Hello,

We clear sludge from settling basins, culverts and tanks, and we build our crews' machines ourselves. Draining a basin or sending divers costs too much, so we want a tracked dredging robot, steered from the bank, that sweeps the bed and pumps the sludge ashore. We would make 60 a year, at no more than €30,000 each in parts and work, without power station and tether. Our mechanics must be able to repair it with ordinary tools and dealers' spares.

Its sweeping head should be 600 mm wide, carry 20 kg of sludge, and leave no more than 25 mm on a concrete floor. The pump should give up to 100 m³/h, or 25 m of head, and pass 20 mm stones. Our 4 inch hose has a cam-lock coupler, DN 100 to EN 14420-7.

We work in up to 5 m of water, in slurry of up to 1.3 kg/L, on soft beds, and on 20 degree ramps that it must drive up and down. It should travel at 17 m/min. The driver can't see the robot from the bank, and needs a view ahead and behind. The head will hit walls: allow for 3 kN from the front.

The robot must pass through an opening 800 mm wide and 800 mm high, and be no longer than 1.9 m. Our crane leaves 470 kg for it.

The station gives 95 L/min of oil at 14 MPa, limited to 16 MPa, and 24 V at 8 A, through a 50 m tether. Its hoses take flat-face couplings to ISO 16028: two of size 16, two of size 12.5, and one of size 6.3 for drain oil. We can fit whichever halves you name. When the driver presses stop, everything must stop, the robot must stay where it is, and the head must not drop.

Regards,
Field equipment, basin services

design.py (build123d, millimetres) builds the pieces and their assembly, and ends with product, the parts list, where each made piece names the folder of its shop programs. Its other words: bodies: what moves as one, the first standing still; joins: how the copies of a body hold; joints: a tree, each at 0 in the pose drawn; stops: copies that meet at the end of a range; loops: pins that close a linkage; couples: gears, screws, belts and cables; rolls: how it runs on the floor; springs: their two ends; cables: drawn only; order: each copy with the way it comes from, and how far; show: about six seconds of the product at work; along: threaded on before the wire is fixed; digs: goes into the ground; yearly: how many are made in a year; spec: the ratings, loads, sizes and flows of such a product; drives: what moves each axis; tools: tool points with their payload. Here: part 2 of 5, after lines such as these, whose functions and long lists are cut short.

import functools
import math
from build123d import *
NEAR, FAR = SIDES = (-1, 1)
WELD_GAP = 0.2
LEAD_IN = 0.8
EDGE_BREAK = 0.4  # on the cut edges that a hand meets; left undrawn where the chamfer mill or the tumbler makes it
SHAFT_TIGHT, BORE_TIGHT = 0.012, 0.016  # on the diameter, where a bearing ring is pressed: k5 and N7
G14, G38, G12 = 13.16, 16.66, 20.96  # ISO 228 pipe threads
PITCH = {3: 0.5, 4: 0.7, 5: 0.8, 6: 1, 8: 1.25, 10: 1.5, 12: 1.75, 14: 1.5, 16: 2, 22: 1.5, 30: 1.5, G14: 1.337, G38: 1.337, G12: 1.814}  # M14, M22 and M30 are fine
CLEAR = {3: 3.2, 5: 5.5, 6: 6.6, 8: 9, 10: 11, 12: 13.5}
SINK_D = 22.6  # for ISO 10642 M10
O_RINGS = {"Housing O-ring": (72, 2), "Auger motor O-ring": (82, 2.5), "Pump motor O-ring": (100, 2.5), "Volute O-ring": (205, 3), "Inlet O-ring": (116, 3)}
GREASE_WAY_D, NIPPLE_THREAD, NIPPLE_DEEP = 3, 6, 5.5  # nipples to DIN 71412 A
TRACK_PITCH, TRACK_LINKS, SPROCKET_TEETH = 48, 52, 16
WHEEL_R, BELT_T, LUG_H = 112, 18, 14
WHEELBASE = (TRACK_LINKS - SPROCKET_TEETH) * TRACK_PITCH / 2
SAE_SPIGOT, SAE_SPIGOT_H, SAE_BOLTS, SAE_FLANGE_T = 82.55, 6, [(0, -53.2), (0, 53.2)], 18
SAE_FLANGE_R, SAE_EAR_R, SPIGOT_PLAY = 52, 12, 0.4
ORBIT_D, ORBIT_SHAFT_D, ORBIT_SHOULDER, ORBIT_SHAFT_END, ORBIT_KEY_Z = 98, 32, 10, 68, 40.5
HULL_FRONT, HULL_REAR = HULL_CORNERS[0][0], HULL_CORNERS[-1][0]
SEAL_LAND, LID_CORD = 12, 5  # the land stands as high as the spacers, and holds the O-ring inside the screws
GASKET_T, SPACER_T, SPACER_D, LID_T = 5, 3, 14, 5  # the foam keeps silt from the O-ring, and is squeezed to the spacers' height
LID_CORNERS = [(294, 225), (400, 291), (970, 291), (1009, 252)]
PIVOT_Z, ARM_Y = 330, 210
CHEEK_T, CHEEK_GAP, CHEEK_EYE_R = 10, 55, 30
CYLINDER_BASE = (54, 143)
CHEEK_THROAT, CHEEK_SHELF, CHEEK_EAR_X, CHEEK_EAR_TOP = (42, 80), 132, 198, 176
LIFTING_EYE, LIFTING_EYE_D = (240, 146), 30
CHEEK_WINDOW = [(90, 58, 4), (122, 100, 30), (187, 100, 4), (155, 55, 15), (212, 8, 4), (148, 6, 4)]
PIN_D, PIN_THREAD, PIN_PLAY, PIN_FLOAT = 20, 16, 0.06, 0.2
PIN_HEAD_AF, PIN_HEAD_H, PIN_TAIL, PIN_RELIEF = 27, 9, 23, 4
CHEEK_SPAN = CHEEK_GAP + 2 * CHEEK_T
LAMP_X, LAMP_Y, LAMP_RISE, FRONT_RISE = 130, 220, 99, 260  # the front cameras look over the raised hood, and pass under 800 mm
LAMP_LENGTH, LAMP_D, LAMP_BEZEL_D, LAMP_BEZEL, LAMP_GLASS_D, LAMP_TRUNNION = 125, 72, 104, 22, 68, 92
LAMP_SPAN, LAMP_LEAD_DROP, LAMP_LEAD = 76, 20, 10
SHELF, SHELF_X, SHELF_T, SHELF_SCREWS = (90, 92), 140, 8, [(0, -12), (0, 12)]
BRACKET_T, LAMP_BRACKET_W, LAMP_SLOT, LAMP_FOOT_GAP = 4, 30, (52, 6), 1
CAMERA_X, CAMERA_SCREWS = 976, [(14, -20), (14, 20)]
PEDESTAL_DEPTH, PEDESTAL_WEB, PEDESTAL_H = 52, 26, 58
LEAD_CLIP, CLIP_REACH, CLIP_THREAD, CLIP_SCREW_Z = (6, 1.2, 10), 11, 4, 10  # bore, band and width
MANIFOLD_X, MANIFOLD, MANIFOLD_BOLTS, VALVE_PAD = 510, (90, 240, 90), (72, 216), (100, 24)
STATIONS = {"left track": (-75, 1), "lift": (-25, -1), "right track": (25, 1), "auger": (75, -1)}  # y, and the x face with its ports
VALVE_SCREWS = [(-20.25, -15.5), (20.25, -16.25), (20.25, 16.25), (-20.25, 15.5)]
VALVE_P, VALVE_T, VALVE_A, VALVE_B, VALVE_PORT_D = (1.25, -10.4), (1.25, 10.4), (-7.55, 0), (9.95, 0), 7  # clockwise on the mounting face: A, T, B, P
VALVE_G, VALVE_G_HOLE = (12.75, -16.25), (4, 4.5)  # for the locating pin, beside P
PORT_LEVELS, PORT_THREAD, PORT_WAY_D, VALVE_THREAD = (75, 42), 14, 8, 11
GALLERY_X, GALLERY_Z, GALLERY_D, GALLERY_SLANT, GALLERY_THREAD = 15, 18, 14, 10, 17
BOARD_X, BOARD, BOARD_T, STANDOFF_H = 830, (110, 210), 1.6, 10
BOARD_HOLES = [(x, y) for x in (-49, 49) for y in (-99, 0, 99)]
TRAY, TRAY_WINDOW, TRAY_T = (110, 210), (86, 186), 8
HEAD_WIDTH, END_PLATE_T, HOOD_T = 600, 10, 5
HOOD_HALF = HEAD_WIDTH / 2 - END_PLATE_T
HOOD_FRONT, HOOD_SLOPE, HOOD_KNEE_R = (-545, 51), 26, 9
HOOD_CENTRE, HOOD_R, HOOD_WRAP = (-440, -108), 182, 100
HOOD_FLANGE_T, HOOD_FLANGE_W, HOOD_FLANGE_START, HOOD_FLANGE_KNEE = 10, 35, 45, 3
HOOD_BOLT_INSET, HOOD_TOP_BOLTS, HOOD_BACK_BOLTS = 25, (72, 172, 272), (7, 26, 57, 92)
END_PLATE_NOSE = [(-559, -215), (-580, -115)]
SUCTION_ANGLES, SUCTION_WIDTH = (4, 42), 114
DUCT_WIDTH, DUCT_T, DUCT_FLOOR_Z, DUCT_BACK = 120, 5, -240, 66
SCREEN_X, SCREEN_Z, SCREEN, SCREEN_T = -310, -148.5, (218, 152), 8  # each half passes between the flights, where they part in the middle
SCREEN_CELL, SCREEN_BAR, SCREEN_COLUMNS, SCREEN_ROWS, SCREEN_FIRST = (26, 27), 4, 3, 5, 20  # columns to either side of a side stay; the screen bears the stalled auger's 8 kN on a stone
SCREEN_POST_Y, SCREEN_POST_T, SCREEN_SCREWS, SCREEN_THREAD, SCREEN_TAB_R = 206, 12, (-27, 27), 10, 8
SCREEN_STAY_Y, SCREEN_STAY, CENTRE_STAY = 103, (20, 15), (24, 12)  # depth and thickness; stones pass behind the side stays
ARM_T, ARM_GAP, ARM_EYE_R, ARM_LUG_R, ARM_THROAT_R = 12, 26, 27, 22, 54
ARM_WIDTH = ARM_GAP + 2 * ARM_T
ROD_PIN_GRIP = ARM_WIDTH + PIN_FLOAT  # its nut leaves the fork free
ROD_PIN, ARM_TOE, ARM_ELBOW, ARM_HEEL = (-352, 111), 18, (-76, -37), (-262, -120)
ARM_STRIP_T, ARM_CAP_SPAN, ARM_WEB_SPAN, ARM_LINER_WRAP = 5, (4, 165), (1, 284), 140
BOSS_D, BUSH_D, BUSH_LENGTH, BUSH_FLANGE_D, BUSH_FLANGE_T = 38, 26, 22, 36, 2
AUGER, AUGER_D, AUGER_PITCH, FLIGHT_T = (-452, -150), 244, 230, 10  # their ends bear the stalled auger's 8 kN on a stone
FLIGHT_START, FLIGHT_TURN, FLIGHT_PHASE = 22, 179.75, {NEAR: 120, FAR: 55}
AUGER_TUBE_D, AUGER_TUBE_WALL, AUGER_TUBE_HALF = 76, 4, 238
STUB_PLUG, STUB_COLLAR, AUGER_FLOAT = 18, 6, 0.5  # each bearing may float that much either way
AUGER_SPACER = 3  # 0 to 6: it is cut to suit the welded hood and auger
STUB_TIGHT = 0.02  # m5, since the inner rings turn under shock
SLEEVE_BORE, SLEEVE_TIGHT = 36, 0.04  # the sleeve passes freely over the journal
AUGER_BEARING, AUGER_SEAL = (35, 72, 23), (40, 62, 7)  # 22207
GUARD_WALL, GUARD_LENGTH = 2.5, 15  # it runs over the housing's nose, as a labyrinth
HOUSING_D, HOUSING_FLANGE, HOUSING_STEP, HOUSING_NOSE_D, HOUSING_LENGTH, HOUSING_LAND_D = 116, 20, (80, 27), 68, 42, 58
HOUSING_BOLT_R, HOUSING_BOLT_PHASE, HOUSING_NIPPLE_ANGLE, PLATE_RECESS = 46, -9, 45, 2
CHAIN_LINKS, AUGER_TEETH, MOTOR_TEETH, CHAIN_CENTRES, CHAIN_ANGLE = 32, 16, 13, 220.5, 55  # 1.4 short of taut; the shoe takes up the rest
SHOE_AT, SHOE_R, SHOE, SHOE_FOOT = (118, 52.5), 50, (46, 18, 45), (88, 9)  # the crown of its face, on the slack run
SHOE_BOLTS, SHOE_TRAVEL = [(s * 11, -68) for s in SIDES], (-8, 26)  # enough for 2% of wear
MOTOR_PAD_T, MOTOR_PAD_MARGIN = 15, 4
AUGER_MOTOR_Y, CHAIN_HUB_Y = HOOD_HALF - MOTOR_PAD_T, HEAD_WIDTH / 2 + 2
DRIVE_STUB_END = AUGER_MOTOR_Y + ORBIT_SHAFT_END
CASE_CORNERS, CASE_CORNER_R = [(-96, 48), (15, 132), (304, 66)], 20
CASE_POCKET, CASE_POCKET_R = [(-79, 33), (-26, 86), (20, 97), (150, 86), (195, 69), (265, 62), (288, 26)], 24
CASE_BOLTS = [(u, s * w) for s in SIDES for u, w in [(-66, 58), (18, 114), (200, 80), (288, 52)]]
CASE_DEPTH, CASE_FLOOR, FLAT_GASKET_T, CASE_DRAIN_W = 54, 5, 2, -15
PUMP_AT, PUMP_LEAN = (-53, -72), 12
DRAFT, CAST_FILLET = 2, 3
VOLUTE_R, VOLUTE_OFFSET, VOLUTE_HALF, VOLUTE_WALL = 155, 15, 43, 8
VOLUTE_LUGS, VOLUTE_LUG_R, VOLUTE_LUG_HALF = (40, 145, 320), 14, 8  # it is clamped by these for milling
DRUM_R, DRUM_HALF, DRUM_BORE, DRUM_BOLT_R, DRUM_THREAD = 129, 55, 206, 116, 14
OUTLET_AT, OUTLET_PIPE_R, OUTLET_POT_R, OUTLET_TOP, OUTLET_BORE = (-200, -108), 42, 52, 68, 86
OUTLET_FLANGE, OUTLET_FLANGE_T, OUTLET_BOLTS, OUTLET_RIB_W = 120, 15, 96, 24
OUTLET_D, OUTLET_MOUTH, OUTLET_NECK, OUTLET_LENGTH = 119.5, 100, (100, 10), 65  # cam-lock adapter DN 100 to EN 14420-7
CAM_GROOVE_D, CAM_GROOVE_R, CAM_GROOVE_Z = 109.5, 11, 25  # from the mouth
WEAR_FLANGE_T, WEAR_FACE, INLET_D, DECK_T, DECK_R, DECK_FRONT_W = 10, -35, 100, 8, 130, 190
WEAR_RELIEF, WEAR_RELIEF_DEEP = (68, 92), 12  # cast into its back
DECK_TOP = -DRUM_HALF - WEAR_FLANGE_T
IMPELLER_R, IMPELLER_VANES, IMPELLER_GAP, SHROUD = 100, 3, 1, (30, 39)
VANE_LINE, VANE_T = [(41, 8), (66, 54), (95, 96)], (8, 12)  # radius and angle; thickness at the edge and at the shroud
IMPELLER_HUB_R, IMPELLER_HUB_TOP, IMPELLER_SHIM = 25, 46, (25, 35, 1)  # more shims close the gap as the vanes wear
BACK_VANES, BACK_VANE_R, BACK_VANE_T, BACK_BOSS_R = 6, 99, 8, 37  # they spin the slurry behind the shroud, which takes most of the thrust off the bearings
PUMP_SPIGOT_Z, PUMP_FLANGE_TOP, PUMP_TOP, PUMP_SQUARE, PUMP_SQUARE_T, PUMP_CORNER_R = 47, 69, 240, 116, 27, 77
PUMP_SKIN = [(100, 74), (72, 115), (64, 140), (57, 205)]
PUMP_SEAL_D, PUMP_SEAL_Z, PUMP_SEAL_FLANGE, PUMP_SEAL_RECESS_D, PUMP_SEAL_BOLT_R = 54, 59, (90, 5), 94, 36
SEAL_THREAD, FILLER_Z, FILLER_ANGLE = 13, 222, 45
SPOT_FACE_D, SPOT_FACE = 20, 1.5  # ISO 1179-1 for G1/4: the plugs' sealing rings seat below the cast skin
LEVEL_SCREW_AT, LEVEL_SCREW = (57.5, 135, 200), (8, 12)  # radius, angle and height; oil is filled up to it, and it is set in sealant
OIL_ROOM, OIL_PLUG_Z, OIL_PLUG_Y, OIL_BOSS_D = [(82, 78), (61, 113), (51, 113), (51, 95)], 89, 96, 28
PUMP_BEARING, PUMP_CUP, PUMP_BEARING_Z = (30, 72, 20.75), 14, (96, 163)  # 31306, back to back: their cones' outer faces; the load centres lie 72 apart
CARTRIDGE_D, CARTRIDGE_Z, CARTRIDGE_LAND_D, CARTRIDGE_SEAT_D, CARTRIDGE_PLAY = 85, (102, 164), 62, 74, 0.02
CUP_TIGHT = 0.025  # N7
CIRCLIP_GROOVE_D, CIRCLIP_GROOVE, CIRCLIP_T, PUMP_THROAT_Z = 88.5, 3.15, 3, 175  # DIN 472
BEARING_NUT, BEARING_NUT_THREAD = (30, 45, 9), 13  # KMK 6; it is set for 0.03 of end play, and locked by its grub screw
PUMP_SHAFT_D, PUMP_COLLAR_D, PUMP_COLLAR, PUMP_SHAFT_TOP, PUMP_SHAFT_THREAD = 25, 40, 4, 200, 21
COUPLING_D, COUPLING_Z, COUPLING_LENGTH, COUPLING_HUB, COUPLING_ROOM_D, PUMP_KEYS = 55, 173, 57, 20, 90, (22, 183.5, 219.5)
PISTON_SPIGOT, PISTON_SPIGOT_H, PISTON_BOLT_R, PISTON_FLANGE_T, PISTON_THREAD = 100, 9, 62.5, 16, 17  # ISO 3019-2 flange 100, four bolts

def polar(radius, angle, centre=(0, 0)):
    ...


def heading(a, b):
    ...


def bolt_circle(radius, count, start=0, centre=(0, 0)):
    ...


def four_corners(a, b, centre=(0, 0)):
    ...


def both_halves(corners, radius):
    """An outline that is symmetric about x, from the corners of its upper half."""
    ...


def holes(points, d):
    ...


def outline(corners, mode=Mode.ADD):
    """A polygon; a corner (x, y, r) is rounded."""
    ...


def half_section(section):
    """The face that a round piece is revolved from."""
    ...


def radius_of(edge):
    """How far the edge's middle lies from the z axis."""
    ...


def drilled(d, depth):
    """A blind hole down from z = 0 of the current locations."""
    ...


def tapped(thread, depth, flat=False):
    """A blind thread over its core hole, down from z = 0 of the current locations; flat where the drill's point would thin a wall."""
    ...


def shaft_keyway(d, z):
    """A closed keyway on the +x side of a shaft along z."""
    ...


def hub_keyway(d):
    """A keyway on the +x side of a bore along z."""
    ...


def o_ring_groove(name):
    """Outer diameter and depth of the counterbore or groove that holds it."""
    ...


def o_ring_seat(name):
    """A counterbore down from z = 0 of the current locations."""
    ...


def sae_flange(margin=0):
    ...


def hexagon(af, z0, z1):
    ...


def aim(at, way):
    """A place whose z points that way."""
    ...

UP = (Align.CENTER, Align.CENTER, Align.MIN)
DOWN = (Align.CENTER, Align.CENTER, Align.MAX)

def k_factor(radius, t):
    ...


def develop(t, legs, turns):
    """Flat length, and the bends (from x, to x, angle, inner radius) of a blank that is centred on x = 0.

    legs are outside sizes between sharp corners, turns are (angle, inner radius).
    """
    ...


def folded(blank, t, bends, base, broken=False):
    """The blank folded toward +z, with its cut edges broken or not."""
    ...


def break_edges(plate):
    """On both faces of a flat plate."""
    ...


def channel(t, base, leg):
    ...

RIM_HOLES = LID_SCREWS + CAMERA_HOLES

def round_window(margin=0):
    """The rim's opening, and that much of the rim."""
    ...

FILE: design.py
def make_cheek():
    low, pin = polar(CHEEK_EYE_R, 80), polar(CHEEK_EYE_R, 215, CYLINDER_BASE)
    with BuildPart() as cheek:
        with BuildSketch():
            outline([(0, -CHEEK_EYE_R), (HULL_FRONT, -CHEEK_EYE_R), (HULL_FRONT, CHEEK_EAR_TOP), (CHEEK_EAR_X, CHEEK_EAR_TOP, 34), (CHEEK_EAR_X, CHEEK_SHELF, 6), (CYLINDER_BASE[0], CHEEK_SHELF), pin, low])
            with BuildLine():
                ThreePointArc(low, CHEEK_THROAT, pin)
                Line(pin, low)
            make_face(mode=Mode.SUBTRACT)
            with Locations((0, 0), CYLINDER_BASE):
                Circle(CHEEK_EYE_R)
            outline(CHEEK_WINDOW, Mode.SUBTRACT)
            holes([LIFTING_EYE], LIFTING_EYE_D)
        extrude(amount=CHEEK_T)
        break_edges(cheek)
        with Locations((0, 0), CYLINDER_BASE):
            Hole(PIN_D / 2)
    return cheek.part


LAMP_SHELF_HOLES = [(s * (LAMP_X - SHELF_X), LAMP_Y - ARM_Y + y) for s in SIDES for _, y in SHELF_SCREWS]


def make_lamp_shelf():
    """Tapped for both sides of the robot."""
    with BuildPart() as shelf:
        with BuildSketch():
            RectangleRounded(*SHELF, 8)
            holes(LAMP_SHELF_HOLES, 8)
        extrude(amount=SHELF_T)
    return shelf.part


def make_lid():
    with BuildPart() as lid:
        with BuildSketch():
            outline(both_halves(LID_CORNERS, 40))
            holes(RIM_HOLES, CLEAR[8])
        extrude(amount=LID_T)
    return lid.part


def make_lid_gasket():
    with BuildPart() as gasket:
        with BuildSketch():
            outline(both_halves(LID_CORNERS, 40))
            offset(amount=2)
            add(round_window(SEAL_LAND), mode=Mode.SUBTRACT)
            holes(RIM_HOLES, SPACER_D - 0.6)  # it holds the spacers while the lid is off
        extrude(amount=GASKET_T)
    return gasket.part


def make_lid_spacer():
    with BuildPart() as spacer:
        with BuildSketch():
            Circle(SPACER_D / 2)
            holes([(0, 0)], CLEAR[8])
        extrude(amount=SPACER_T)
    return spacer.part


LEG_LENGTH, LEG_BENDS = develop(BRACKET_T, (LAMP_SPAN / 2 + BRACKET_T - LAMP_FOOT_GAP, FRONT_RISE + LAMP_BRACKET_W / 2), [(90, BRACKET_T + 1)])


def lamp_bracket_blank():
    """One of a lamp's two legs: its foot, then the slotted upright."""
    toe, eye, half = -LEG_LENGTH / 2, (LEG_LENGTH - LAMP_BRACKET_W) / 2, LAMP_BRACKET_W / 2
    with BuildSketch() as blank:
        outline([(toe, -half, 3), (eye, -half), (eye, half), (toe, half, 3)])
        with Locations((eye, 0)):
            Circle(half)
        holes([(eye, 0), (toe - LAMP_FOOT_GAP + SHELF_SCREWS[1][1], 0)], CLEAR[8])
        with Locations((eye - 16 - LAMP_SLOT[0] / 2, 0)):
            SlotOverall(*LAMP_SLOT, mode=Mode.SUBTRACT)
    return blank.sketch


def make_lamp_bracket():
    with BuildPart() as bracket:
        add(folded(lamp_bracket_blank(), BRACKET_T, LEG_BENDS, 0))
    return bracket.part


PEDESTAL_LENGTH, PEDESTAL_BENDS = channel(BRACKET_T, LAMP_SPAN + 2 * BRACKET_T, PEDESTAL_DEPTH)


def camera_pedestal_blank():
    """An upright channel: the camera lies in the web's saddle, between two ears."""
    end, fold = PEDESTAL_LENGTH / 2, PEDESTAL_BENDS[1][1] + 2
    eye, saddle = end - PEDESTAL_DEPTH + PEDESTAL_WEB, LAMP_D / 2 + 1
    with BuildSketch() as blank:
        outline([(0, 0), (end, 0), (end, PEDESTAL_H, 6), (eye + 12, LAMP_RISE + 12, 11), (fold, LAMP_RISE + 12, 11), (fold, PEDESTAL_H + 16, 2), (0, PEDESTAL_H + 16)])
        holes([(eye, LAMP_RISE)], CLEAR[8])
        mirror(about=Plane.YZ)
        holes([(0, LAMP_RISE)], 2 * saddle)
        holes([(0, CLIP_SCREW_Z)], CLIP_THREAD)
    return blank.sketch


def make_camera_pedestal():
    with BuildPart() as pedestal:
        add(folded(camera_pedestal_blank(), BRACKET_T, PEDESTAL_BENDS, 1))
    return pedestal.part


def make_camera_foot():
    back, half = BRACKET_T - PEDESTAL_WEB, LAMP_SPAN / 2
    with BuildPart() as foot:
        with BuildSketch():
            outline([(back, -half, BRACKET_T + 1), (PEDESTAL_DEPTH - PEDESTAL_WEB, -half), (PEDESTAL_DEPTH - PEDESTAL_WEB, half), (back, half, BRACKET_T + 1)])
            holes(CAMERA_SCREWS, CLEAR[8])
        extrude(amount=BRACKET_T)
    return foot.part


def make_board_tray():
    """It is welded to the rear floor, which closes its threads."""
    with BuildPart() as tray:
        with BuildSketch():
            RectangleRounded(*TRAY, 5)
            RectangleRounded(*TRAY_WINDOW, 8, mode=Mode.SUBTRACT)
            holes(BOARD_HOLES, 3)
        extrude(amount=TRAY_T)
    return tray.part


def make_control_board():
    with BuildPart() as board:
        with BuildSketch():
            Rectangle(*BOARD)
            holes(BOARD_HOLES, CLEAR[3])
        extrude(amount=BOARD_T)
    return board.part


def work_ports():
    """Each work port: the x face that it lies in, y, z, and the x of the valve's port that it leads to."""
    return [(face, y, z, x) for y, face in STATIONS.values() for z, x in zip(PORT_LEVELS, (VALVE_A[0], VALVE_B[0])[::-face])]


def slanted_ways():
    """Mouth and direction of the ways from each valve's P and T down to the two galleries."""
    lean = math.radians(GALLERY_SLANT)
    return [((x, y + dy, MANIFOLD[2]), (s * math.sin(lean), 0, -math.cos(lean))) for y, _ in STATIONS.values() for (x, dy), s in ((VALVE_P, 1), (VALVE_T, -1))]


def make_manifold():
    """The pressure gallery lies at +x, the return gallery at -x."""
    width, length, height = MANIFOLD
    with BuildPart() as block:
        Box(*MANIFOLD, align=UP)
        with Locations(*four_corners(*MANIFOLD_BOLTS)):
            Hole(CLEAR[8] / 2)
        with Locations(*[(x, y + dy, height) for y, _ in STATIONS.values() for x, dy in VALVE_SCREWS]):
            tapped(5, VALVE_THREAD)
        with Locations(*[aim((x * GALLERY_X, s * length / 2, GALLERY_Z), (0, s, 0)) for x in SIDES for s in SIDES]):
            drilled(GALLERY_D, length / 2 + 2)
            tapped(G12, GALLERY_THREAD)
        for face, y, z, x in work_ports():
            with Locations((x, y, height)):
                drilled(VALVE_PORT_D, height - z + 2)
            with Locations(aim((face * width / 2, y, z), (face, 0, 0))):
                drilled(PORT_WAY_D, width / 2 - face * x + 1)
                tapped(G38, PORT_THREAD)
        with Locations(*[(VALVE_G[0], y + VALVE_G[1], height) for y, _ in STATIONS.values()]):
            drilled(*VALVE_G_HOLE)
        with Locations(*[aim(mouth, -Vector(way)) for mouth, way in slanted_ways()]):
            drilled(VALVE_PORT_D, height - GALLERY_Z)
    return block.part


# ---------------------------------------------------------------- head


def on_hood(along, inset=0):
    """A point under the hood's top, along it from the front edge."""
    return polar(inset, -90 - HOOD_SLOPE, polar(along, -HOOD_SLOPE, HOOD_FRONT))


def in_pump(x, z):
    """A point of the pump, from the head's pivot."""
    return polar(z, 90 - PUMP_LEAN, polar(x, -PUMP_LEAN, PUMP_AT))


def in_case(u, w):
    """A point of the chain case, from the head's pivot."""
    return polar(w, CHAIN_ANGLE + 90, polar(u, CHAIN_ANGLE, AUGER))


HOOD_BACK = HOOD_CENTRE[0] + HOOD_R
HOOD_TOP_LENGTH = (HOOD_BACK - HOOD_FRONT[0]) / math.cos(math.radians(HOOD_SLOPE))
HOOD_TANGENT = HOOD_R * math.tan(math.radians(HOOD_WRAP / 2))
HOOD_LENGTH, HOOD_BENDS = develop(HOOD_T, (HOOD_TOP_LENGTH, on_hood(HOOD_TOP_LENGTH)[1] - HOOD_CENTRE[1] + HOOD_TANGENT, HOOD_TANGENT), [(90 - HOOD_SLOPE, HOOD_KNEE_R), (HOOD_WRAP, HOOD_R - HOOD_T)])
HOOD_BOLTS = [on_hood(s, HOOD_BOLT_INSET) for s in HOOD_TOP_BOLTS] + [polar(HOOD_R - HOOD_BOLT_INSET, -a, HOOD_CENTRE) for a in HOOD_BACK_BOLTS]
HOUSING_BOLTS = bolt_circle(HOUSING_BOLT_R, 4, HOUSING_BOLT_PHASE, AUGER)
AUGER_MOTOR = in_case(CHAIN_CENTRES, 0)
SHOE_HOLES = [(SHOE_AT[0] + u, SHOE_AT[1] + w) for u, w in SHOE_BOLTS]


def hood_line(inset, start=0):
    """The hood's section, inset from its outside: top, knee and rolled back."""
    knee = on_hood(HOOD_TOP_LENGTH - inset * math.tan(math.radians(45 - HOOD_SLOPE / 2)), inset)
    FilletPolyline(on_hood(start, inset), knee, polar(HOOD_R - inset, 0, HOOD_CENTRE), radius=HOOD_KNEE_R + HOOD_T - inset)
    CenterArc(HOOD_CENTRE, HOOD_R - inset, 0, -HOOD_WRAP)
    return on_hood(start, inset), polar(HOOD_R - inset, -HOOD_WRAP, HOOD_CENTRE)


def hood_room(inset):
    with BuildSketch() as room:
        with BuildLine():
            Line(*hood_line(inset))
        make_face()
    return room.sketch


def hood_blank():
    start, end = HOOD_BENDS[1][:2]
    first, last = (start + (end - start) * a / HOOD_WRAP for a in SUCTION_ANGLES)
    with BuildSketch() as blank:
        Rectangle(HOOD_LENGTH, 2 * HOOD_HALF)
        with Locations(((first + last) / 2, 0)):
            Rectangle(last - first, SUCTION_WIDTH, mode=Mode.SUBTRACT)
    return blank.sketch


def make_hood():
    with BuildPart() as hood:
        with BuildSketch():
            with BuildLine():
                for ends in zip(hood_line(0), hood_line(HOOD_T)):
                    Line(*ends)
            make_face()
        extrude(amount=HOOD_HALF, both=True)
        chamfer(hood.faces().sort_by(SortBy.AREA)[:2].edges().filter_by(Axis.Z), EDGE_BREAK)  # front edge and lip
        with BuildSketch():
            outline([HOOD_CENTRE, *[polar(2 * HOOD_R, -a, HOOD_CENTRE) for a in SUCTION_ANGLES]])
        extrude(amount=SUCTION_WIDTH / 2, both=True, mode=Mode.SUBTRACT)  # the suction port
    return hood.part


def make_hood_flange():
    with BuildPart() as flange:
        with BuildSketch():
            with BuildLine():
                start, lip = hood_line(HOOD_T, HOOD_FLANGE_START)
                inset = HOOD_T + HOOD_FLANGE_W
                inside = CenterArc(HOOD_CENTRE, HOOD_R - inset, -HOOD_WRAP, HOOD_WRAP - HOOD_FLANGE_KNEE)
                Polyline(start, on_hood(HOOD_FLANGE_START, inset), inside @ 1)
                Line(inside @ 0, lip)
            make_face()
            holes(HOOD_BOLTS, 10)
        extrude(amount=HOOD_FLANGE_T)
    return flange.part


def end_plate_outline():
    with BuildSketch() as shape:
        with BuildLine():
            front, lip = hood_line(0)
            ThreePointArc(lip, *END_PLATE_NOSE)
            Line(END_PLATE_NOSE[1], front)
        make_face()
    return shape.sketch


def make_end_plate():
    with BuildPart() as plate:
        with BuildSketch():
            add(end_plate_outline())
            holes(HOOD_BOLTS + HOUSING_BOLTS, CLEAR[10])
        extrude(amount=END_PLATE_T)
        with Locations(AUGER):
            Cylinder(HOUSING_LAND_D / 2, PLATE_RECESS, align=UP, mode=Mode.SUBTRACT)  # clears the bearing's inner ring
    return plate.part


def make_drive_plate():
    """The far end plate; it is also the back of the chain case, and carries the auger motor."""
    with BuildPart() as plate:
        with BuildSketch():
            add(end_plate_outline())
            outline([(*in_case(u, w), r) for u, w, r in both_halves(CASE_CORNERS, CASE_CORNER_R)])
            holes([AUGER, AUGER_MOTOR], HOUSING_LAND_D)
            holes([in_case(*p) for p in CASE_BOLTS], 8)  # the bolts stay in these threads, as studs
            holes([in_case(*p) for p in SHOE_HOLES], 10)
        extrude(amount=END_PLATE_T)
        with Locations(*[aim((*p, 0), (0, 0, -1)) for p in HOOD_BOLTS + HOUSING_BOLTS]):
            CounterSinkHole(CLEAR[10] / 2, SINK_D / 2, counter_sink_angle=90)
    return plate.part


def make_motor_pad():
    """It is welded to the drive plate, which closes its threads."""
    with BuildPart() as pad:
        with BuildSketch():
            sae_flange(MOTOR_PAD_MARGIN)
            holes([(0, 0)], SAE_SPIGOT + SPIGOT_PLAY / 2)
            holes(SAE_BOLTS, 12)
        extrude(amount=-MOTOR_PAD_T)
        o_ring_seat("Auger motor O-ring")
    return pad.part


ARM_CAP_ANGLE = heading(on_hood(ARM_TOE), ROD_PIN) + math.degrees(math.asin(ARM_LUG_R / math.dist(on_hood(ARM_TOE), ROD_PIN)))
ARM_TOP_ANGLE = heading(AUGER_MOTOR, (0, 0)) + math.degrees(math.asin((ARM_THROAT_R + ARM_EYE_R) / math.hypot(*AUGER_MOTOR)))


def make_arm_plate():
    """A beam from the pivot to the hood, and a finger that reaches over the auger motor to the cylinder's pin."""
    under = heading(ARM_ELBOW, (0, 0)) - math.degrees(math.asin(ARM_EYE_R / math.hypot(*ARM_ELBOW)))
    with BuildPart() as plate:
        with BuildSketch():
            outline([on_hood(ARM_TOE), ARM_HEEL, (*ARM_ELBOW, 200), polar(ARM_EYE_R, under - 90), polar(ARM_EYE_R, ARM_TOP_ANGLE + 90),
                     polar(ARM_THROAT_R, ARM_TOP_ANGLE - 90, AUGER_MOTOR), AUGER_MOTOR, ROD_PIN, polar(ARM_LUG_R, ARM_CAP_ANGLE + 90, ROD_PIN)])
            Circle(ARM_EYE_R)
            with Locations(ROD_PIN):
                Circle(ARM_LUG_R)
            holes([AUGER_MOTOR], 2 * ARM_THROAT_R)
            add(hood_room(0), mode=Mode.SUBTRACT)
        extrude(amount=ARM_T)
        break_edges(plate)
        Hole(BOSS_D / 2 + WELD_GAP)
        with Locations(ROD_PIN):
            Hole(PIN_D / 2)
    return plate.part


def arm_strip(span):
    with BuildPart() as strip:
        with BuildSketch():
            with Locations((sum(span) / 2, 0)):
                Rectangle(span[1] - span[0], ARM_GAP)
        extrude(amount=ARM_STRIP_T)
    return strip.part


def make_arm_cap():
    return arm_strip(ARM_CAP_SPAN)  # a weld, ground smooth, blends its toe into the hood


def make_arm_web():
    return arm_strip(ARM_WEB_SPAN)


LINER_LENGTH = math.radians(ARM_LINER_WRAP) * (ARM_THROAT_R + k_factor(ARM_THROAT_R, ARM_STRIP_T) * ARM_STRIP_T)


def make_arm_liner():
    """It lines the throat, and carries the web on round the arm's neck."""
    with BuildPart() as liner:
        with BuildSketch(Plane.XZ):
            with Locations((ARM_THROAT_R, 0)):
                Rectangle(ARM_STRIP_T, ARM_GAP, align=(Align.MIN, Align.CENTER))
        revolve(axis=Axis.Z, revolution_arc=ARM_LINER_WRAP)
    return liner.part


def sleeve_section(bore, d, length):
    return [(bore / 2, 0, LEAD_IN), (d / 2, 0, LEAD_IN), (d / 2, length, LEAD_IN), (bore / 2, length, LEAD_IN)]


BOSS_NIPPLE = aim((BOSS_D / 2, 0, ARM_WIDTH / 2), (1, 0, 0))


def make_pivot_boss():
    with BuildPart() as boss:
        revolve(half_section(sleeve_section(BUSH_D, BOSS_D, ARM_WIDTH)), Axis.Z)
        with Locations(BOSS_NIPPLE):
            Cylinder(NIPPLE_THREAD / 2, BOSS_D / 2, align=DOWN, mode=Mode.SUBTRACT)  # it opens between the two bushes
    return boss.part


def pivot_bush_section():
    bore, seat, flange = PIN_D / 2 + 0.025, BUSH_D / 2 + 0.025, BUSH_FLANGE_D / 2  # 0.05 tight in the boss, which closes the bore by as much
    return [(bore, -BUSH_FLANGE_T, 0.5), (flange, -BUSH_FLANGE_T), (flange, 0), (seat, 0), (seat, BUSH_LENGTH, LEAD_IN), (bore, BUSH_LENGTH, 0.5)]


def make_pivot_bush():
    with BuildPart() as bush:
        revolve(half_section(pivot_bush_section()), Axis.Z)
    return bush.part


def pin_shank(grip):
    """From under the head; the nut seats on the shank's shoulder, and the thread has a relief."""
    r, shoulder, relief = (PIN_D - PIN_PLAY) / 2, -grip, PIN_THREAD / 2 - 0.75 * PITCH[PIN_THREAD]
    tip = -grip - PIN_TAIL
    return [(0, tip), (PIN_THREAD / 2, tip, 1.5), (PIN_THREAD / 2, shoulder - PIN_RELIEF), (relief, shoulder - PIN_RELIEF), (relief, shoulder), (r, shoulder, 0.5), (r, 0), (0, 0)]


def headed_pin(grip):
    with BuildPart() as pin:
        revolve(half_section(pin_shank(grip)), Axis.Z)
        extrude(*hexagon(PIN_HEAD_AF, 0, PIN_HEAD_H))
    return pin.part


def make_cheek_pin():
    return headed_pin(CHEEK_SPAN)


def make_rod_pin():
    return headed_pin(ROD_PIN_GRIP)


def case_face():
    outline(both_halves(CASE_CORNERS, CASE_CORNER_R))


def case_pocket():
    with BuildSketch() as pocket:
        outline(both_halves(CASE_POCKET, CASE_POCKET_R))
    return pocket.sketch


CASE_PORTS = [aim((u, w, -CASE_DEPTH / 2), (u, 0, 0)) for u, w in ((CASE_CORNERS[0][0], CASE_DRAIN_W), (CASE_CORNERS[-1][0], 0))]  # drain and filler


def make_chain_case():
    """The open side lies on z = 0."""
    with BuildPart() as case:
        with BuildSketch():
            case_face()
        extrude(amount=-CASE_DEPTH)
        extrude(case_pocket(), CASE_FLOOR - CASE_DEPTH, mode=Mode.SUBTRACT)
        with Locations(*CASE_BOLTS):
            Hole(CLEAR[8] / 2)
        with Locations(*CASE_PORTS):
            Cylinder(G14 / 2, CASE_CORNER_R, align=DOWN, mode=Mode.SUBTRACT)
    return case.part


def make_case_gasket():
    with BuildPart() as gasket:
        with BuildSketch():
            case_face()
            add(case_pocket(), mode=Mode.SUBTRACT)
            holes(CASE_BOLTS, CLEAR[8])
        extrude(amount=FLAT_GASKET_T)
    return gasket.part

def make_chain_shoe():
    """The crown of its face lies at the origin; its foot passes under the chain, and is clamped through two slots."""
    (width, back, height), (reach, t) = SHOE, SHOE_FOOT
    with BuildPart() as shoe:
        with BuildSketch():
            with Locations((0, back)):
                Rectangle(width, back + reach, align=(Align.CENTER, Align.MAX))
            with Locations(*[(u, w + sum(SHOE_TRAVEL) / 2) for u, w in SHOE_BOLTS]):
                SlotCenterToCenter(SHOE_TRAVEL[1] - SHOE_TRAVEL[0], CLEAR[10], rotation=90, mode=Mode.SUBTRACT)
        extrude(amount=-t)
        with BuildSketch():
            Rectangle(width, 2 * back)
            with Locations((0, SHOE_R)):
                Circle(SHOE_R, mode=Mode.INTERSECT)
        extrude(amount=-height)
    return shoe.part


def make_screen():
    """One half; on the centre stay its tab lies in the other's notch."""
    across, up = SCREEN_CELL
    w, h = (across - SCREEN_BAR) / 2, up / 2
    cells = [(SCREEN_STAY_Y + s * (SCREEN_FIRST + (i + (1 - j % 2) / 2) * across), (j - (SCREEN_ROWS - 1) / 2) * up) for j in range(SCREEN_ROWS) for s in SIDES for i in range(SCREEN_COLUMNS)]
    notch, tab = [(0, z) for z in SCREEN_SCREWS]
    with BuildPart() as screen:
        with BuildSketch():
            with Locations((SCREEN[0], 0)):
                RectangleRounded(SCREEN[0] - WELD_GAP, SCREEN[1], 4, align=(Align.MAX, Align.CENTER))
            with Locations(tab):
                Circle(SCREEN_TAB_R)
            holes([notch], 2 * SCREEN_TAB_R + 1)
            with Locations(*cells):
                Polygon((0, -h - 4), (w, -h + 8), (w, h - 8), (0, h + 4), (-w, h - 8), (-w, -h + 8), align=None, mode=Mode.SUBTRACT)
            holes([tab, *[(SCREEN_POST_Y, z) for z in SCREEN_SCREWS]], CLEAR[6])
        extrude(amount=SCREEN_T)
    return screen.part


SCREEN_POST_HOLES = [(SCREEN_X, SCREEN_Z + z, SCREEN_POST_T / 2) for z in SCREEN_SCREWS]


def make_screen_post():
    with BuildPart() as post:
        with BuildSketch():
            add(hood_room(HOOD_T))
            with Locations((SCREEN_X, SCREEN_Z)):
                Rectangle(HOOD_R, SCREEN[1] - 10, align=(Align.MIN, Align.CENTER), mode=Mode.INTERSECT)
        extrude(amount=SCREEN_POST_T)
        with Locations(*[aim(p, (-1, 0, 0)) for p in SCREEN_POST_HOLES]):
            tapped(6, SCREEN_THREAD)
    return post.part


def stay_plate(depth, t):
    """It backs the mesh against the suction, and lets the slurry pass behind it."""
    with BuildPart() as stay:
        with BuildSketch():
            add(hood_room(HOOD_T))
            with Locations((SCREEN_X, SCREEN_Z)):
                Rectangle(depth, 2 * HOOD_R, align=(Align.MIN, Align.CENTER), mode=Mode.INTERSECT)
        extrude(amount=t)
    return stay.part


def make_screen_stay():
    return stay_plate(*SCREEN_STAY)


def make_centre_stay():
    with BuildPart() as stay:
        add(stay_plate(*CENTRE_STAY))
        with Locations(*[aim(p, (-1, 0, 0)) for p in SCREEN_POST_HOLES]):
            tapped(6, SCREEN_THREAD)
    return stay.part


DECK_UNDER = DECK_TOP - DECK_T
DECK_FRONT = (HOOD_BACK - in_pump(0, DECK_UNDER)[0]) / math.cos(math.radians(PUMP_LEAN))
DECK_BOLTS = bolt_circle(DRUM_BOLT_R, 4, 45)
DUCT_TOP = in_pump(DUCT_BACK, DECK_UNDER)
DUCT_RISE = (DUCT_TOP[1] - DUCT_FLOOR_Z) / math.cos(math.radians(PUMP_LEAN))
DUCT_KNEE = polar(-DUCT_RISE, 90 - PUMP_LEAN, DUCT_TOP)
DUCT_START = HOOD_CENTRE[0] + math.sqrt(HOOD_R**2 - (DUCT_FLOOR_Z + DUCT_T - HOOD_CENTRE[1]) ** 2)
DUCT_LENGTH, DUCT_BENDS = develop(DUCT_T, (DUCT_KNEE[0] - DUCT_START, DUCT_RISE), [(90 - PUMP_LEAN, 15)])


def make_pump_deck():
    with BuildPart() as deck:
        with BuildSketch():
            Circle(DECK_R)
            outline([(DECK_FRONT, -DECK_FRONT_W / 2), polar(DECK_R, -100), polar(DECK_R, 100), (DECK_FRONT, DECK_FRONT_W / 2)])
            holes([(0, 0)], INLET_D)
            holes(DECK_BOLTS, CLEAR[8])
        extrude(amount=DECK_T)
    return deck.part


def make_duct_side():
    land = DUCT_T + 3  # for the floor's fillet weld
    with BuildPart() as side:
        with BuildSketch():
            outline([(HOOD_CENTRE[0], DUCT_FLOOR_Z - land), (DUCT_KNEE[0] + land - 1.5, DUCT_FLOOR_Z - land, 28), in_pump(DUCT_BACK + land, DECK_UNDER), in_pump(DECK_FRONT, DECK_UNDER), HOOD_CENTRE])
            add(hood_room(0), mode=Mode.SUBTRACT)
            with Locations((DUCT_START - 12, DUCT_FLOOR_Z)):
                Rectangle(2 * HOOD_R, 2 * HOOD_R, align=(Align.MAX, Align.CENTER), mode=Mode.SUBTRACT)
        extrude(amount=DUCT_T)
        break_edges(side)
    return side.part


def duct_floor_blank():
    with BuildSketch() as blank:
        Rectangle(DUCT_LENGTH, DUCT_WIDTH)
    return blank.sketch


def make_duct_floor():
    with BuildPart() as floor:
        add(folded(duct_floor_blank(), DUCT_T, DUCT_BENDS, 0))
    return floor.part


# ---------------------------------------------------------------- auger

FLIGHT_INNER_R = AUGER_TUBE_D / 2 + WELD_GAP
STUB_SHOULDER = HOOD_HALF - AUGER_FLOAT - AUGER_BEARING[2] - AUGER_TUBE_HALF
STUB_JOURNAL_R = (AUGER_BEARING[0] + STUB_TIGHT) / 2
STUB_STEP, STUB_KEY_Z = HOOD_HALF + 1 - AUGER_TUBE_HALF, AUGER_MOTOR_Y + ORBIT_KEY_Z - AUGER_TUBE_HALF
IDLE_STUB_END, AUGER_SLEEVE = HOOD_HALF - AUGER_SPACER, STUB_SHOULDER - STUB_COLLAR - AUGER_SPACER
SLEEVE_SEAT_R, SLEEVE_SEAT_END = (SLEEVE_BORE + SLEEVE_TIGHT) / 2, STUB_SHOULDER - 0.5


def make_auger_tube():
    with BuildPart() as tube:
        with BuildSketch():
            Circle(AUGER_TUBE_D / 2)
            Circle(AUGER_TUBE_D / 2 - AUGER_TUBE_WALL, mode=Mode.SUBTRACT)
        extrude(amount=AUGER_TUBE_HALF, both=True)
    return tube.part


def stub_section(*beyond):
    """From the plug in the tube, over the collar and the seat of the seals' sleeve, to the journal."""
    plug = AUGER_TUBE_D / 2 - AUGER_TUBE_WALL - 0.1
    return [(0, -STUB_PLUG), (plug, -STUB_PLUG, 1.5), (plug, 0), (AUGER_TUBE_D / 2, 0), (AUGER_TUBE_D / 2, STUB_COLLAR, LEAD_IN), *beyond, (0, beyond[-1][1])]


def idle_stub_section():
    end = SLEEVE_SEAT_END - AUGER_SPACER
    return stub_section((SLEEVE_SEAT_R, STUB_COLLAR), (SLEEVE_SEAT_R, end - LEAD_IN), (STUB_JOURNAL_R, end), (STUB_JOURNAL_R, IDLE_STUB_END - AUGER_TUBE_HALF, LEAD_IN))


def drive_stub_section():
    land, seat = AUGER_SEAL[0] / 2, STUB_COLLAR + AUGER_SPACER
    return stub_section((land, STUB_COLLAR), (land, seat), (SLEEVE_SEAT_R, seat), (SLEEVE_SEAT_R, SLEEVE_SEAT_END - LEAD_IN), (STUB_JOURNAL_R, SLEEVE_SEAT_END),
                        (STUB_JOURNAL_R, STUB_STEP, 0.5), (ORBIT_SHAFT_D / 2, STUB_STEP), (ORBIT_SHAFT_D / 2, DRIVE_STUB_END - AUGER_TUBE_HALF, LEAD_IN))


def auger_sleeve_section():
    """It is shrunk onto a stub, and both seals run on it"""
    bore, land = SLEEVE_BORE / 2, AUGER_SEAL[0] / 2
    return [(bore, 0, LEAD_IN), (land, 0), (land, AUGER_SLEEVE, LEAD_IN), (bore, AUGER_SLEEVE)]


def make_auger_sleeve():
    with BuildPart() as sleeve:
        revolve(half_section(auger_sleeve_section()), Axis.Z)
    return sleeve.part


def auger_spacer_section():
    bore, land = AUGER_BEARING[0] / 2 + 0.05, AUGER_SEAL[0] / 2
    return [(bore, 0), (land, 0), (land, AUGER_SPACER), (bore, AUGER_SPACER)]


def make_auger_spacer():
    with BuildPart() as spacer:
        revolve(half_section(auger_spacer_section()), Axis.Z)
    return spacer.part


def make_seal_guard():
    return ring(AUGER_TUBE_D - 2 * GUARD_WALL, AUGER_TUBE_D, GUARD_LENGTH)


def make_idle_stub():
    with BuildPart() as stub:
        revolve(half_section(idle_stub_section()), Axis.Z)
    return stub.part


def make_drive_stub():
    with BuildPart() as stub:
        revolve(half_section(drive_stub_section()), Axis.Z)
        shaft_keyway(ORBIT_SHAFT_D, STUB_KEY_Z)
    return stub.part


def flight_face(side, inner, outer):
    """Three points of a flight's face in a plane through the axis; a steep flight measures more than its thickness along the axis."""
    return [(r, side * FLIGHT_T / 2 * math.hypot(1, AUGER_PITCH / (2 * math.pi * r))) for r in (inner, math.sqrt(inner * outer), outer)]


def flight(left):
    """Half a turn, less the gap of the butt weld."""
    low, high = (flight_face(s, FLIGHT_INNER_R, AUGER_D / 2) for s in SIDES)
    with BuildPart() as blade:
        with BuildSketch(Plane.XZ):
            with BuildLine():
                Spline(*low)
                Spline(*high)
                Line(low[0], high[0])
                Line(low[-1], high[-1])
            make_face()
        with BuildLine():
            Helix(AUGER_PITCH, AUGER_PITCH * FLIGHT_TURN / 360, FLIGHT_INNER_R, lefthand=left)
        sweep(is_frenet=True)
    return blade.part


def make_right_flight():
    return flight(left=False)


def make_left_flight():
    return flight(left=True)


def auger_housing_section():
    """Bearing and O-ring go in at z = 0, where the end plate closes them in; two seals go in at the nose."""
    seat, seal, land, seals = AUGER_BEARING[1] / 2, AUGER_SEAL[1] / 2, HOUSING_LAND_D / 2, HOUSING_LENGTH - 2 * AUGER_SEAL[2] - 0.5
    (groove, deep), shoulder = o_ring_groove("Housing O-ring"), AUGER_BEARING[2] + 2 * AUGER_FLOAT
    (step_d, step), nose = HOUSING_STEP, HOUSING_NOSE_D / 2
    return [(seat, deep, 0.5), (groove / 2, deep), (groove / 2, 0), (HOUSING_D / 2, 0, LEAD_IN), (HOUSING_D / 2, HOUSING_FLANGE, 3), (step_d / 2, HOUSING_FLANGE), (step_d / 2, step, LEAD_IN),
            (nose, step), (nose, HOUSING_LENGTH, LEAD_IN), (seal, HOUSING_LENGTH, 0.5), (seal, seals), (land, seals), (land, shoulder), (seat, shoulder)]


HOUSING_NIPPLE = Rot(0, 0, HOUSING_NIPPLE_ANGLE) * aim((HOUSING_D / 2, 0, AUGER_FLOAT + AUGER_BEARING[2] / 2), (1, 0, 0))


def make_auger_housing():
    with BuildPart() as housing:
        revolve(half_section(auger_housing_section()), Axis.Z)
        with PolarLocations(HOUSING_BOLT_R, 4):
            Hole(10 / 2)
        with Locations(HOUSING_NIPPLE):
            drilled(GREASE_WAY_D, (HOUSING_D - AUGER_BEARING[1]) / 2 + 1)  # to the groove round the bearing; the grease leaves past the seals' lips
            tapped(NIPPLE_THREAD, NIPPLE_DEEP + 2)
    return housing.part


# ---------------------------------------------------------------- slurry pump

DRUM_BOLTS = bolt_circle(DRUM_BOLT_R, 6)
OUTLET_HOLES = four_corners(OUTLET_BOLTS, OUTLET_BOLTS, OUTLET_AT)
VOLUTE_LUG_HOLES = [polar(VOLUTE_R + 9, angle, (0, -VOLUTE_OFFSET)) for angle in VOLUTE_LUGS]
PISTON_BOLTS = bolt_circle(PISTON_BOLT_R, 4)
SEAL_BOLTS = bolt_circle(PUMP_SEAL_BOLT_R, 3)
CUP_BACKS = (PUMP_BEARING_Z[0] + PUMP_BEARING[2], PUMP_BEARING_Z[1] - PUMP_BEARING[2])
CIRCLIP_Z, SHAFT_SHOULDER = CARTRIDGE_Z[1], IMPELLER_HUB_TOP + IMPELLER_SHIM[2]
DRUM_FACES = [aim((0, 0, s * DRUM_HALF), (0, 0, s)) for s in SIDES]
OIL_SEATS = {"drain": (OIL_PLUG_Y - SPOT_FACE, -90, OIL_PLUG_Z), "filler": (PUMP_SQUARE / 2 - SPOT_FACE, FILLER_ANGLE, FILLER_Z)}  # radius, angle and height
OIL_PORTS = [aim((*polar(radius, angle), z), (*polar(1, angle), 0)) for radius, angle, z in OIL_SEATS.values()]
LEVEL_PORT = Rot(0, 0, LEVEL_SCREW_AT[1]) * aim((LEVEL_SCREW_AT[0], 0, LEVEL_SCREW_AT[2]), (1, 0, 0))


def taper(height):
    return height * math.tan(math.radians(DRAFT))


def scroll(wall):
    """The ring that collects the slurry; it lies off the axis, so that it widens toward the outlet."""
    with BuildPart() as ring:
        with BuildSketch(Plane((0, -VOLUTE_OFFSET, 0), x_dir=(0, 1, 0), z_dir=(1, 0, 0))):
            with BuildLine():
                rim = CenterArc((VOLUTE_R - VOLUTE_HALF, 0), VOLUTE_HALF - wall, -90, 180)
                Polyline(rim @ 1, (0, VOLUTE_HALF - wall), (0, wall - VOLUTE_HALF), rim @ 0)
            make_face()
        revolve(axis=Axis((0, -VOLUTE_OFFSET, 0), (0, 0, 1)))
        with Locations(aim((0, OUTLET_AT[1], 0), (-1, 0, 0))):
            Cylinder(OUTLET_PIPE_R - wall, -OUTLET_AT[0], align=UP)
    return ring.part


def pot(radius, top, narrowing=0):
    """The bowl that turns the flow upward."""
    with BuildPart() as bowl:
        with BuildSketch(Plane(OUTLET_AT, x_dir=(-1, 0, 0), z_dir=(0, 1, 0))):
            with BuildLine():
                CenterArc((0, 0), radius, -90, 90)
                Polyline((radius, 0), (radius - narrowing, top), (0, top), (0, -radius))
            make_face()
        revolve(axis=Axis(OUTLET_AT, (0, 0, 1)))
    return bowl.part


def volute_outside(stock=0):
    half = DRUM_HALF + stock
    with BuildPart() as outside:
        add(scroll(0))
        revolve(half_section([(0, -half), (DRUM_R - taper(stock), -half), (DRUM_R + taper(DRUM_HALF), 0), (DRUM_R - taper(stock), half), (0, half)]), Axis.Z)
        necks = outside.edges().filter_by(lambda edge: abs(radius_of(edge) - DRUM_R) < 3 and VOLUTE_WALL < abs((edge @ 0.5).Z) <= VOLUTE_HALF and edge.length > DRUM_R)
        fillet(necks, CAST_FILLET)
        add(pot(OUTLET_POT_R, OUTLET_TOP + stock, taper(OUTLET_TOP + stock)))
        for turn in (-45, 45):
            with BuildSketch(Plane(OUTLET_AT)) as rib:
                SlotCenterToCenter(OUTLET_BOLTS * math.sqrt(2), OUTLET_RIB_W, rotation=turn)
            extrude(rib.sketch, OUTLET_TOP + stock, taper=DRAFT)
            extrude(rib.sketch, -VOLUTE_WALL, taper=30)
        with Locations(*[aim((*p, 0), (0, 0, s)) for p in VOLUTE_LUG_HOLES for s in SIDES]):
            Cone(VOLUTE_LUG_R, VOLUTE_LUG_R - 0.5, VOLUTE_LUG_HALF, align=UP)
    return outside.part


def make_volute():
    with BuildPart() as volute:
        add(volute_outside())
        add(scroll(VOLUTE_WALL), mode=Mode.SUBTRACT)
        add(pot(OUTLET_BORE / 2, 2 * OUTLET_TOP), mode=Mode.SUBTRACT)
        Hole(DRUM_BORE / 2)
        with Locations(*DRUM_FACES):
            o_ring_seat("Volute O-ring")
        with Locations(*VOLUTE_LUG_HOLES):
            Hole(CLEAR[6] / 2)
        with Locations(*[(*p, DRUM_HALF) for p in DRUM_BOLTS], *[(*p, OUTLET_TOP) for p in OUTLET_HOLES], *[aim((*p, -DRUM_HALF), (0, 0, -1)) for p in DECK_BOLTS]):
            tapped(8, DRUM_THREAD, flat=True)
    return volute.part


def wear_plate_section():
    spigot = DRUM_BORE / 2 - 0.1
    return [(INLET_D / 2, DECK_TOP, LEAD_IN), (DRUM_R, DECK_TOP, LEAD_IN), (DRUM_R, -DRUM_HALF, LEAD_IN), (spigot, -DRUM_HALF), (spigot, WEAR_FACE, LEAD_IN), (INLET_D / 2, WEAR_FACE, 10)]


def wear_plate_relief(stock=0):
    (inner, outer), mouth, floor = WEAR_RELIEF, DECK_TOP - stock, DECK_TOP + WEAR_RELIEF_DEEP
    with BuildPart() as relief:
        with BuildSketch(Plane.XZ):
            outline([(inner - taper(stock), mouth), (outer + taper(stock), mouth), (outer - taper(WEAR_RELIEF_DEEP), floor, 2 * CAST_FILLET), (inner + taper(WEAR_RELIEF_DEEP), floor, 2 * CAST_FILLET)])
        revolve(axis=Axis.Z)
    return relief.part


def make_wear_plate():
    with BuildPart() as plate:
        revolve(half_section(wear_plate_section()), Axis.Z)
        add(wear_plate_relief(), mode=Mode.SUBTRACT)
        d, depth = o_ring_groove("Inlet O-ring")
        with BuildSketch(Plane.XY.offset(DECK_TOP)):
            Circle(d / 2)
            holes([(0, 0)], O_RINGS["Inlet O-ring"][0])
        extrude(amount=depth, mode=Mode.SUBTRACT)
        with Locations(*DECK_BOLTS):
            Hole(CLEAR[8] / 2)
    return plate.part


def vane(z):
    """A vane's outline at that height; it thins toward its edge, for draft."""
    edge = WEAR_FACE + IMPELLER_GAP
    t = VANE_T[0] + (VANE_T[1] - VANE_T[0]) * (z - edge) / (SHROUD[0] - edge)
    with BuildSketch(Plane.XY.offset(z)) as shape:
        with BuildLine(mode=Mode.PRIVATE) as line:
            ThreePointArc(*[polar(*p) for p in VANE_LINE])
        SlotArc(line.edge(), t)
    return shape.sketch


def impeller_body(stock=0):
    rim, top = IMPELLER_R + 2 + stock, IMPELLER_HUB_TOP + stock
    with BuildPart() as blade:
        loft([vane(WEAR_FACE + IMPELLER_GAP - stock), vane(SHROUD[0] + 1)], ruled=True)
    with BuildPart() as body:
        revolve(half_section([(0, -stock), (IMPELLER_HUB_R - 2 - taper(stock), -stock), (IMPELLER_HUB_R, SHROUD[0] - 6), (IMPELLER_HUB_R + 6, SHROUD[0]), (rim, SHROUD[0]),
                              (rim + taper(stock * 5), SHROUD[1]), (BACK_BOSS_R + 2, SHROUD[1]), (BACK_BOSS_R, SHROUD[1] + 2), (BACK_BOSS_R - taper(top - SHROUD[1] - 2), top), (0, top)]), Axis.Z)
        with PolarLocations(0, IMPELLER_VANES):
            add(blade.part)
        roots = body.edges().filter_by(Plane.XY).filter_by_position(Axis.Z, SHROUD[0], SHROUD[0] + 0.1)
        fillet(roots.filter_by(lambda edge: IMPELLER_HUB_R + 7 < radius_of(edge) < IMPELLER_R), CAST_FILLET)
        with BuildSketch(Plane.XY.offset(SHROUD[1])):
            with PolarLocations((BACK_VANE_R + IMPELLER_HUB_R) / 2, BACK_VANES):
                SlotOverall(BACK_VANE_R - IMPELLER_HUB_R, BACK_VANE_T)
        extrude(amount=top - SHROUD[1], taper=DRAFT)
        roots = body.edges().filter_by(Plane.XY).filter_by_position(Axis.Z, SHROUD[1], SHROUD[1] + 0.1)
        fillet(roots.filter_by(lambda edge: BACK_BOSS_R + 3 < radius_of(edge) < IMPELLER_R), CAST_FILLET - 1)
    return body.part


def make_impeller():
    with BuildPart() as impeller:
        add(impeller_body())
        Hole(PUMP_SHAFT_D / 2)
        hub_keyway(PUMP_SHAFT_D)
    return impeller.part


def pump_housing_outside(foot, top):
    """The flared column between the turned foot and the square motor flange, with the oil plug's boss."""
    with BuildPart() as head:
        revolve(half_section([(0, PUMP_SKIN[-1][1]), PUMP_SKIN[-1], (PUMP_CORNER_R, PUMP_TOP - PUMP_SQUARE_T), (PUMP_CORNER_R, top), (0, top)]), Axis.Z)
        Box(PUMP_SQUARE, PUMP_SQUARE, 3 * PUMP_TOP, rotation=(0, 0, 45), mode=Mode.INTERSECT)
    with BuildPart() as outside:
        revolve(half_section([*foot, *PUMP_SKIN, (0, PUMP_SKIN[-1][1])]), Axis.Z)
        add(head.part)
        with Locations(aim((0, -OIL_PLUG_Y, OIL_PLUG_Z), (0, 1, 0))):
            Cone(OIL_BOSS_D / 2 - 1, OIL_BOSS_D / 2, OIL_PLUG_Y / 3, align=UP)
    return outside.part


def pump_housing_foot():
    spigot = DRUM_BORE / 2 - 0.1
    return [(0, PUMP_SPIGOT_Z), (spigot, PUMP_SPIGOT_Z, LEAD_IN), (spigot, DRUM_HALF), (DRUM_R, DRUM_HALF, EDGE_BREAK), (DRUM_R, PUMP_FLANGE_TOP, EDGE_BREAK), (PUMP_SKIN[0][0] + 3, PUMP_FLANGE_TOP)]


def pump_housing_bore():
    """From below: the seal's recess and seat, the oil room, the cartridge's seat and bore with the circlip's groove, the motor's register."""
    seal, throat, seat, register = PUMP_SEAL_D / 2, CARTRIDGE_SEAT_D / 2, CARTRIDGE_D / 2, PISTON_SPIGOT / 2 + 0.03
    room, spigot = COUPLING_ROOM_D / 2, PUMP_TOP - PISTON_SPIGOT_H - 0.5
    groove, (mouth, deep) = CIRCLIP_Z + CIRCLIP_GROOVE, o_ring_groove("Pump motor O-ring")
    return [(0, PUMP_SPIGOT_Z), (PUMP_SEAL_RECESS_D / 2, PUMP_SPIGOT_Z), (PUMP_SEAL_RECESS_D / 2, PUMP_SEAL_Z), (seal, PUMP_SEAL_Z), (seal, OIL_ROOM[0][1]), *OIL_ROOM, (throat, OIL_ROOM[-1][1]),
            (throat, CARTRIDGE_Z[0]), (seat, CARTRIDGE_Z[0]), (seat, CIRCLIP_Z), (CIRCLIP_GROOVE_D / 2, CIRCLIP_Z), (CIRCLIP_GROOVE_D / 2, groove), (seat, groove),
            (seat, PUMP_THROAT_Z, 1.5), (room, PUMP_THROAT_Z), (room, spigot), (register, spigot), (register, PUMP_TOP - deep, 0.5), (mouth / 2, PUMP_TOP - deep), (mouth / 2, PUMP_TOP), (0, PUMP_TOP)]


def make_pump_housing():
    with BuildPart() as housing:
        add(pump_housing_outside(pump_housing_foot(), PUMP_TOP))
        revolve(half_section(pump_housing_bore()), Axis.Z, mode=Mode.SUBTRACT)
        with Locations(*[(*p, DRUM_HALF) for p in DRUM_BOLTS]):
            Cylinder(CLEAR[8] / 2, PUMP_FLANGE_TOP - DRUM_HALF, align=UP, mode=Mode.SUBTRACT)
        with Locations(*[(*p, PUMP_TOP) for p in PISTON_BOLTS]):
            tapped(10, PISTON_THREAD)
        with Locations(*[aim((*p, PUMP_SEAL_Z), (0, 0, -1)) for p in SEAL_BOLTS]):
            tapped(6, SEAL_THREAD)  # blind, so that they don't pass the seal by
        with Locations(*OIL_PORTS):
            Cylinder(SPOT_FACE_D / 2, SPOT_FACE_D, align=UP, mode=Mode.SUBTRACT)
            drilled(PORT_WAY_D, OIL_PLUG_Y / 3)
            tapped(G14, PORT_THREAD)
        with Locations(LEVEL_PORT):
            Cylinder(LEVEL_SCREW[0] / 2, 3 * LEVEL_SCREW[1], mode=Mode.SUBTRACT)
    return housing.part


def bearing_cartridge_section():
    """Both cups are pressed against its middle land; it is set up with the shaft on the bench, and goes into the housing from above."""
    (low, high), r, seat, land = CARTRIDGE_Z, (CARTRIDGE_D - CARTRIDGE_PLAY) / 2, (PUMP_BEARING[1] - CUP_TIGHT) / 2, CARTRIDGE_LAND_D / 2
    return [(seat, low, 0.5), (r, low, LEAD_IN), (r, high, 0.5), (seat, high, 0.5), (seat, CUP_BACKS[1]), (land, CUP_BACKS[1]), (land, CUP_BACKS[0]), (seat, CUP_BACKS[0])]


def make_bearing_cartridge():
    with BuildPart() as cartridge:
        revolve(half_section(bearing_cartridge_section()), Axis.Z)
    return cartridge.part


def pump_shaft_section():
    end, seat, collar, nut = PUMP_SHAFT_D / 2, (PUMP_BEARING[0] + SHAFT_TIGHT) / 2, PUMP_COLLAR_D / 2, BEARING_NUT[0] / 2
    low, high = PUMP_BEARING_Z[0], COUPLING_Z - BEARING_NUT_THREAD
    return [(0, 1), (end, 1, LEAD_IN), (end, SHAFT_SHOULDER), (seat, SHAFT_SHOULDER, 0.5), (seat, low - PUMP_COLLAR), (collar, low - PUMP_COLLAR), (collar, low), (seat, low), (seat, high - 1),
            (nut, high), (nut, COUPLING_Z, LEAD_IN), (end, COUPLING_Z), (end, PUMP_SHAFT_TOP, LEAD_IN), (0, PUMP_SHAFT_TOP)]


def make_pump_shaft():
    with BuildPart() as shaft:
        revolve(half_section(pump_shaft_section()), Axis.Z)
        for z in PUMP_KEYS[:2]:
            shaft_keyway(PUMP_SHAFT_D, z)
        with Locations(aim((0, 0, 1), (0, 0, -1))):
            tapped(10, PUMP_SHAFT_THREAD)
    return shaft.part


def outlet_face(t):
    with BuildPart() as flange:
        with BuildSketch():
            RectangleRounded(OUTLET_FLANGE, OUTLET_FLANGE, 13)
            holes([(0, 0)], OUTLET_BORE)
            holes(four_corners(OUTLET_BOLTS, OUTLET_BOLTS), CLEAR[8])
        extrude(amount=t)
    return flange.part


def make_outlet_flange():
    return outlet_face(OUTLET_FLANGE_T)


def make_outlet_gasket():
    return outlet_face(FLAT_GASKET_T)


def outlet_coupling_section():
    """Without the cams' groove."""
    bore, (neck_d, neck), r = OUTLET_BORE / 2, OUTLET_NECK, OUTLET_D / 2
    return [(bore, 0), (neck_d / 2, 0), (neck_d / 2, neck), (r, 2 * neck), (r, OUTLET_LENGTH, 1.5), (OUTLET_MOUTH / 2, OUTLET_LENGTH, EDGE_BREAK), (OUTLET_MOUTH / 2, 3 * neck), (bore, neck)]


CAM_GROOVE_CENTRE = (CAM_GROOVE_D / 2 + CAM_GROOVE_R, OUTLET_LENGTH - CAM_GROOVE_Z)


def make_outlet_coupling():
    with BuildPart() as coupling:
        revolve(half_section(outlet_coupling_section()), Axis.Z)
        with Locations((0, 0, CAM_GROOVE_CENTRE[1])):
            Torus(CAM_GROOVE_CENTRE[0], CAM_GROOVE_R, mode=Mode.SUBTRACT)
    return coupling.part


# ---------------------------------------------------------------- bought units


def seam(r, z):
    """The groove in a half section where a cap meets its barrel."""
    return [(r, z - 1), (r - 1, z), (r, z + 1)]


def along_track(links):
    """A place on the belt's inner face, so many links from the top of the idler; y points outward."""
    run, wrap = WHEELBASE / TRACK_PITCH, SPROCKET_TEETH / 2
    half, step = divmod(links, run + wrap)
    centre = Pos(WHEELBASE / 2, 0) * Rot(0, 0, 180 * half) * Pos(min(step, run) * TRACK_PITCH - WHEELBASE / 2, 0)
    return centre * Rot(0, 0, -max(step - run, 0) * 180 / wrap) * Pos(0, WHEEL_R)
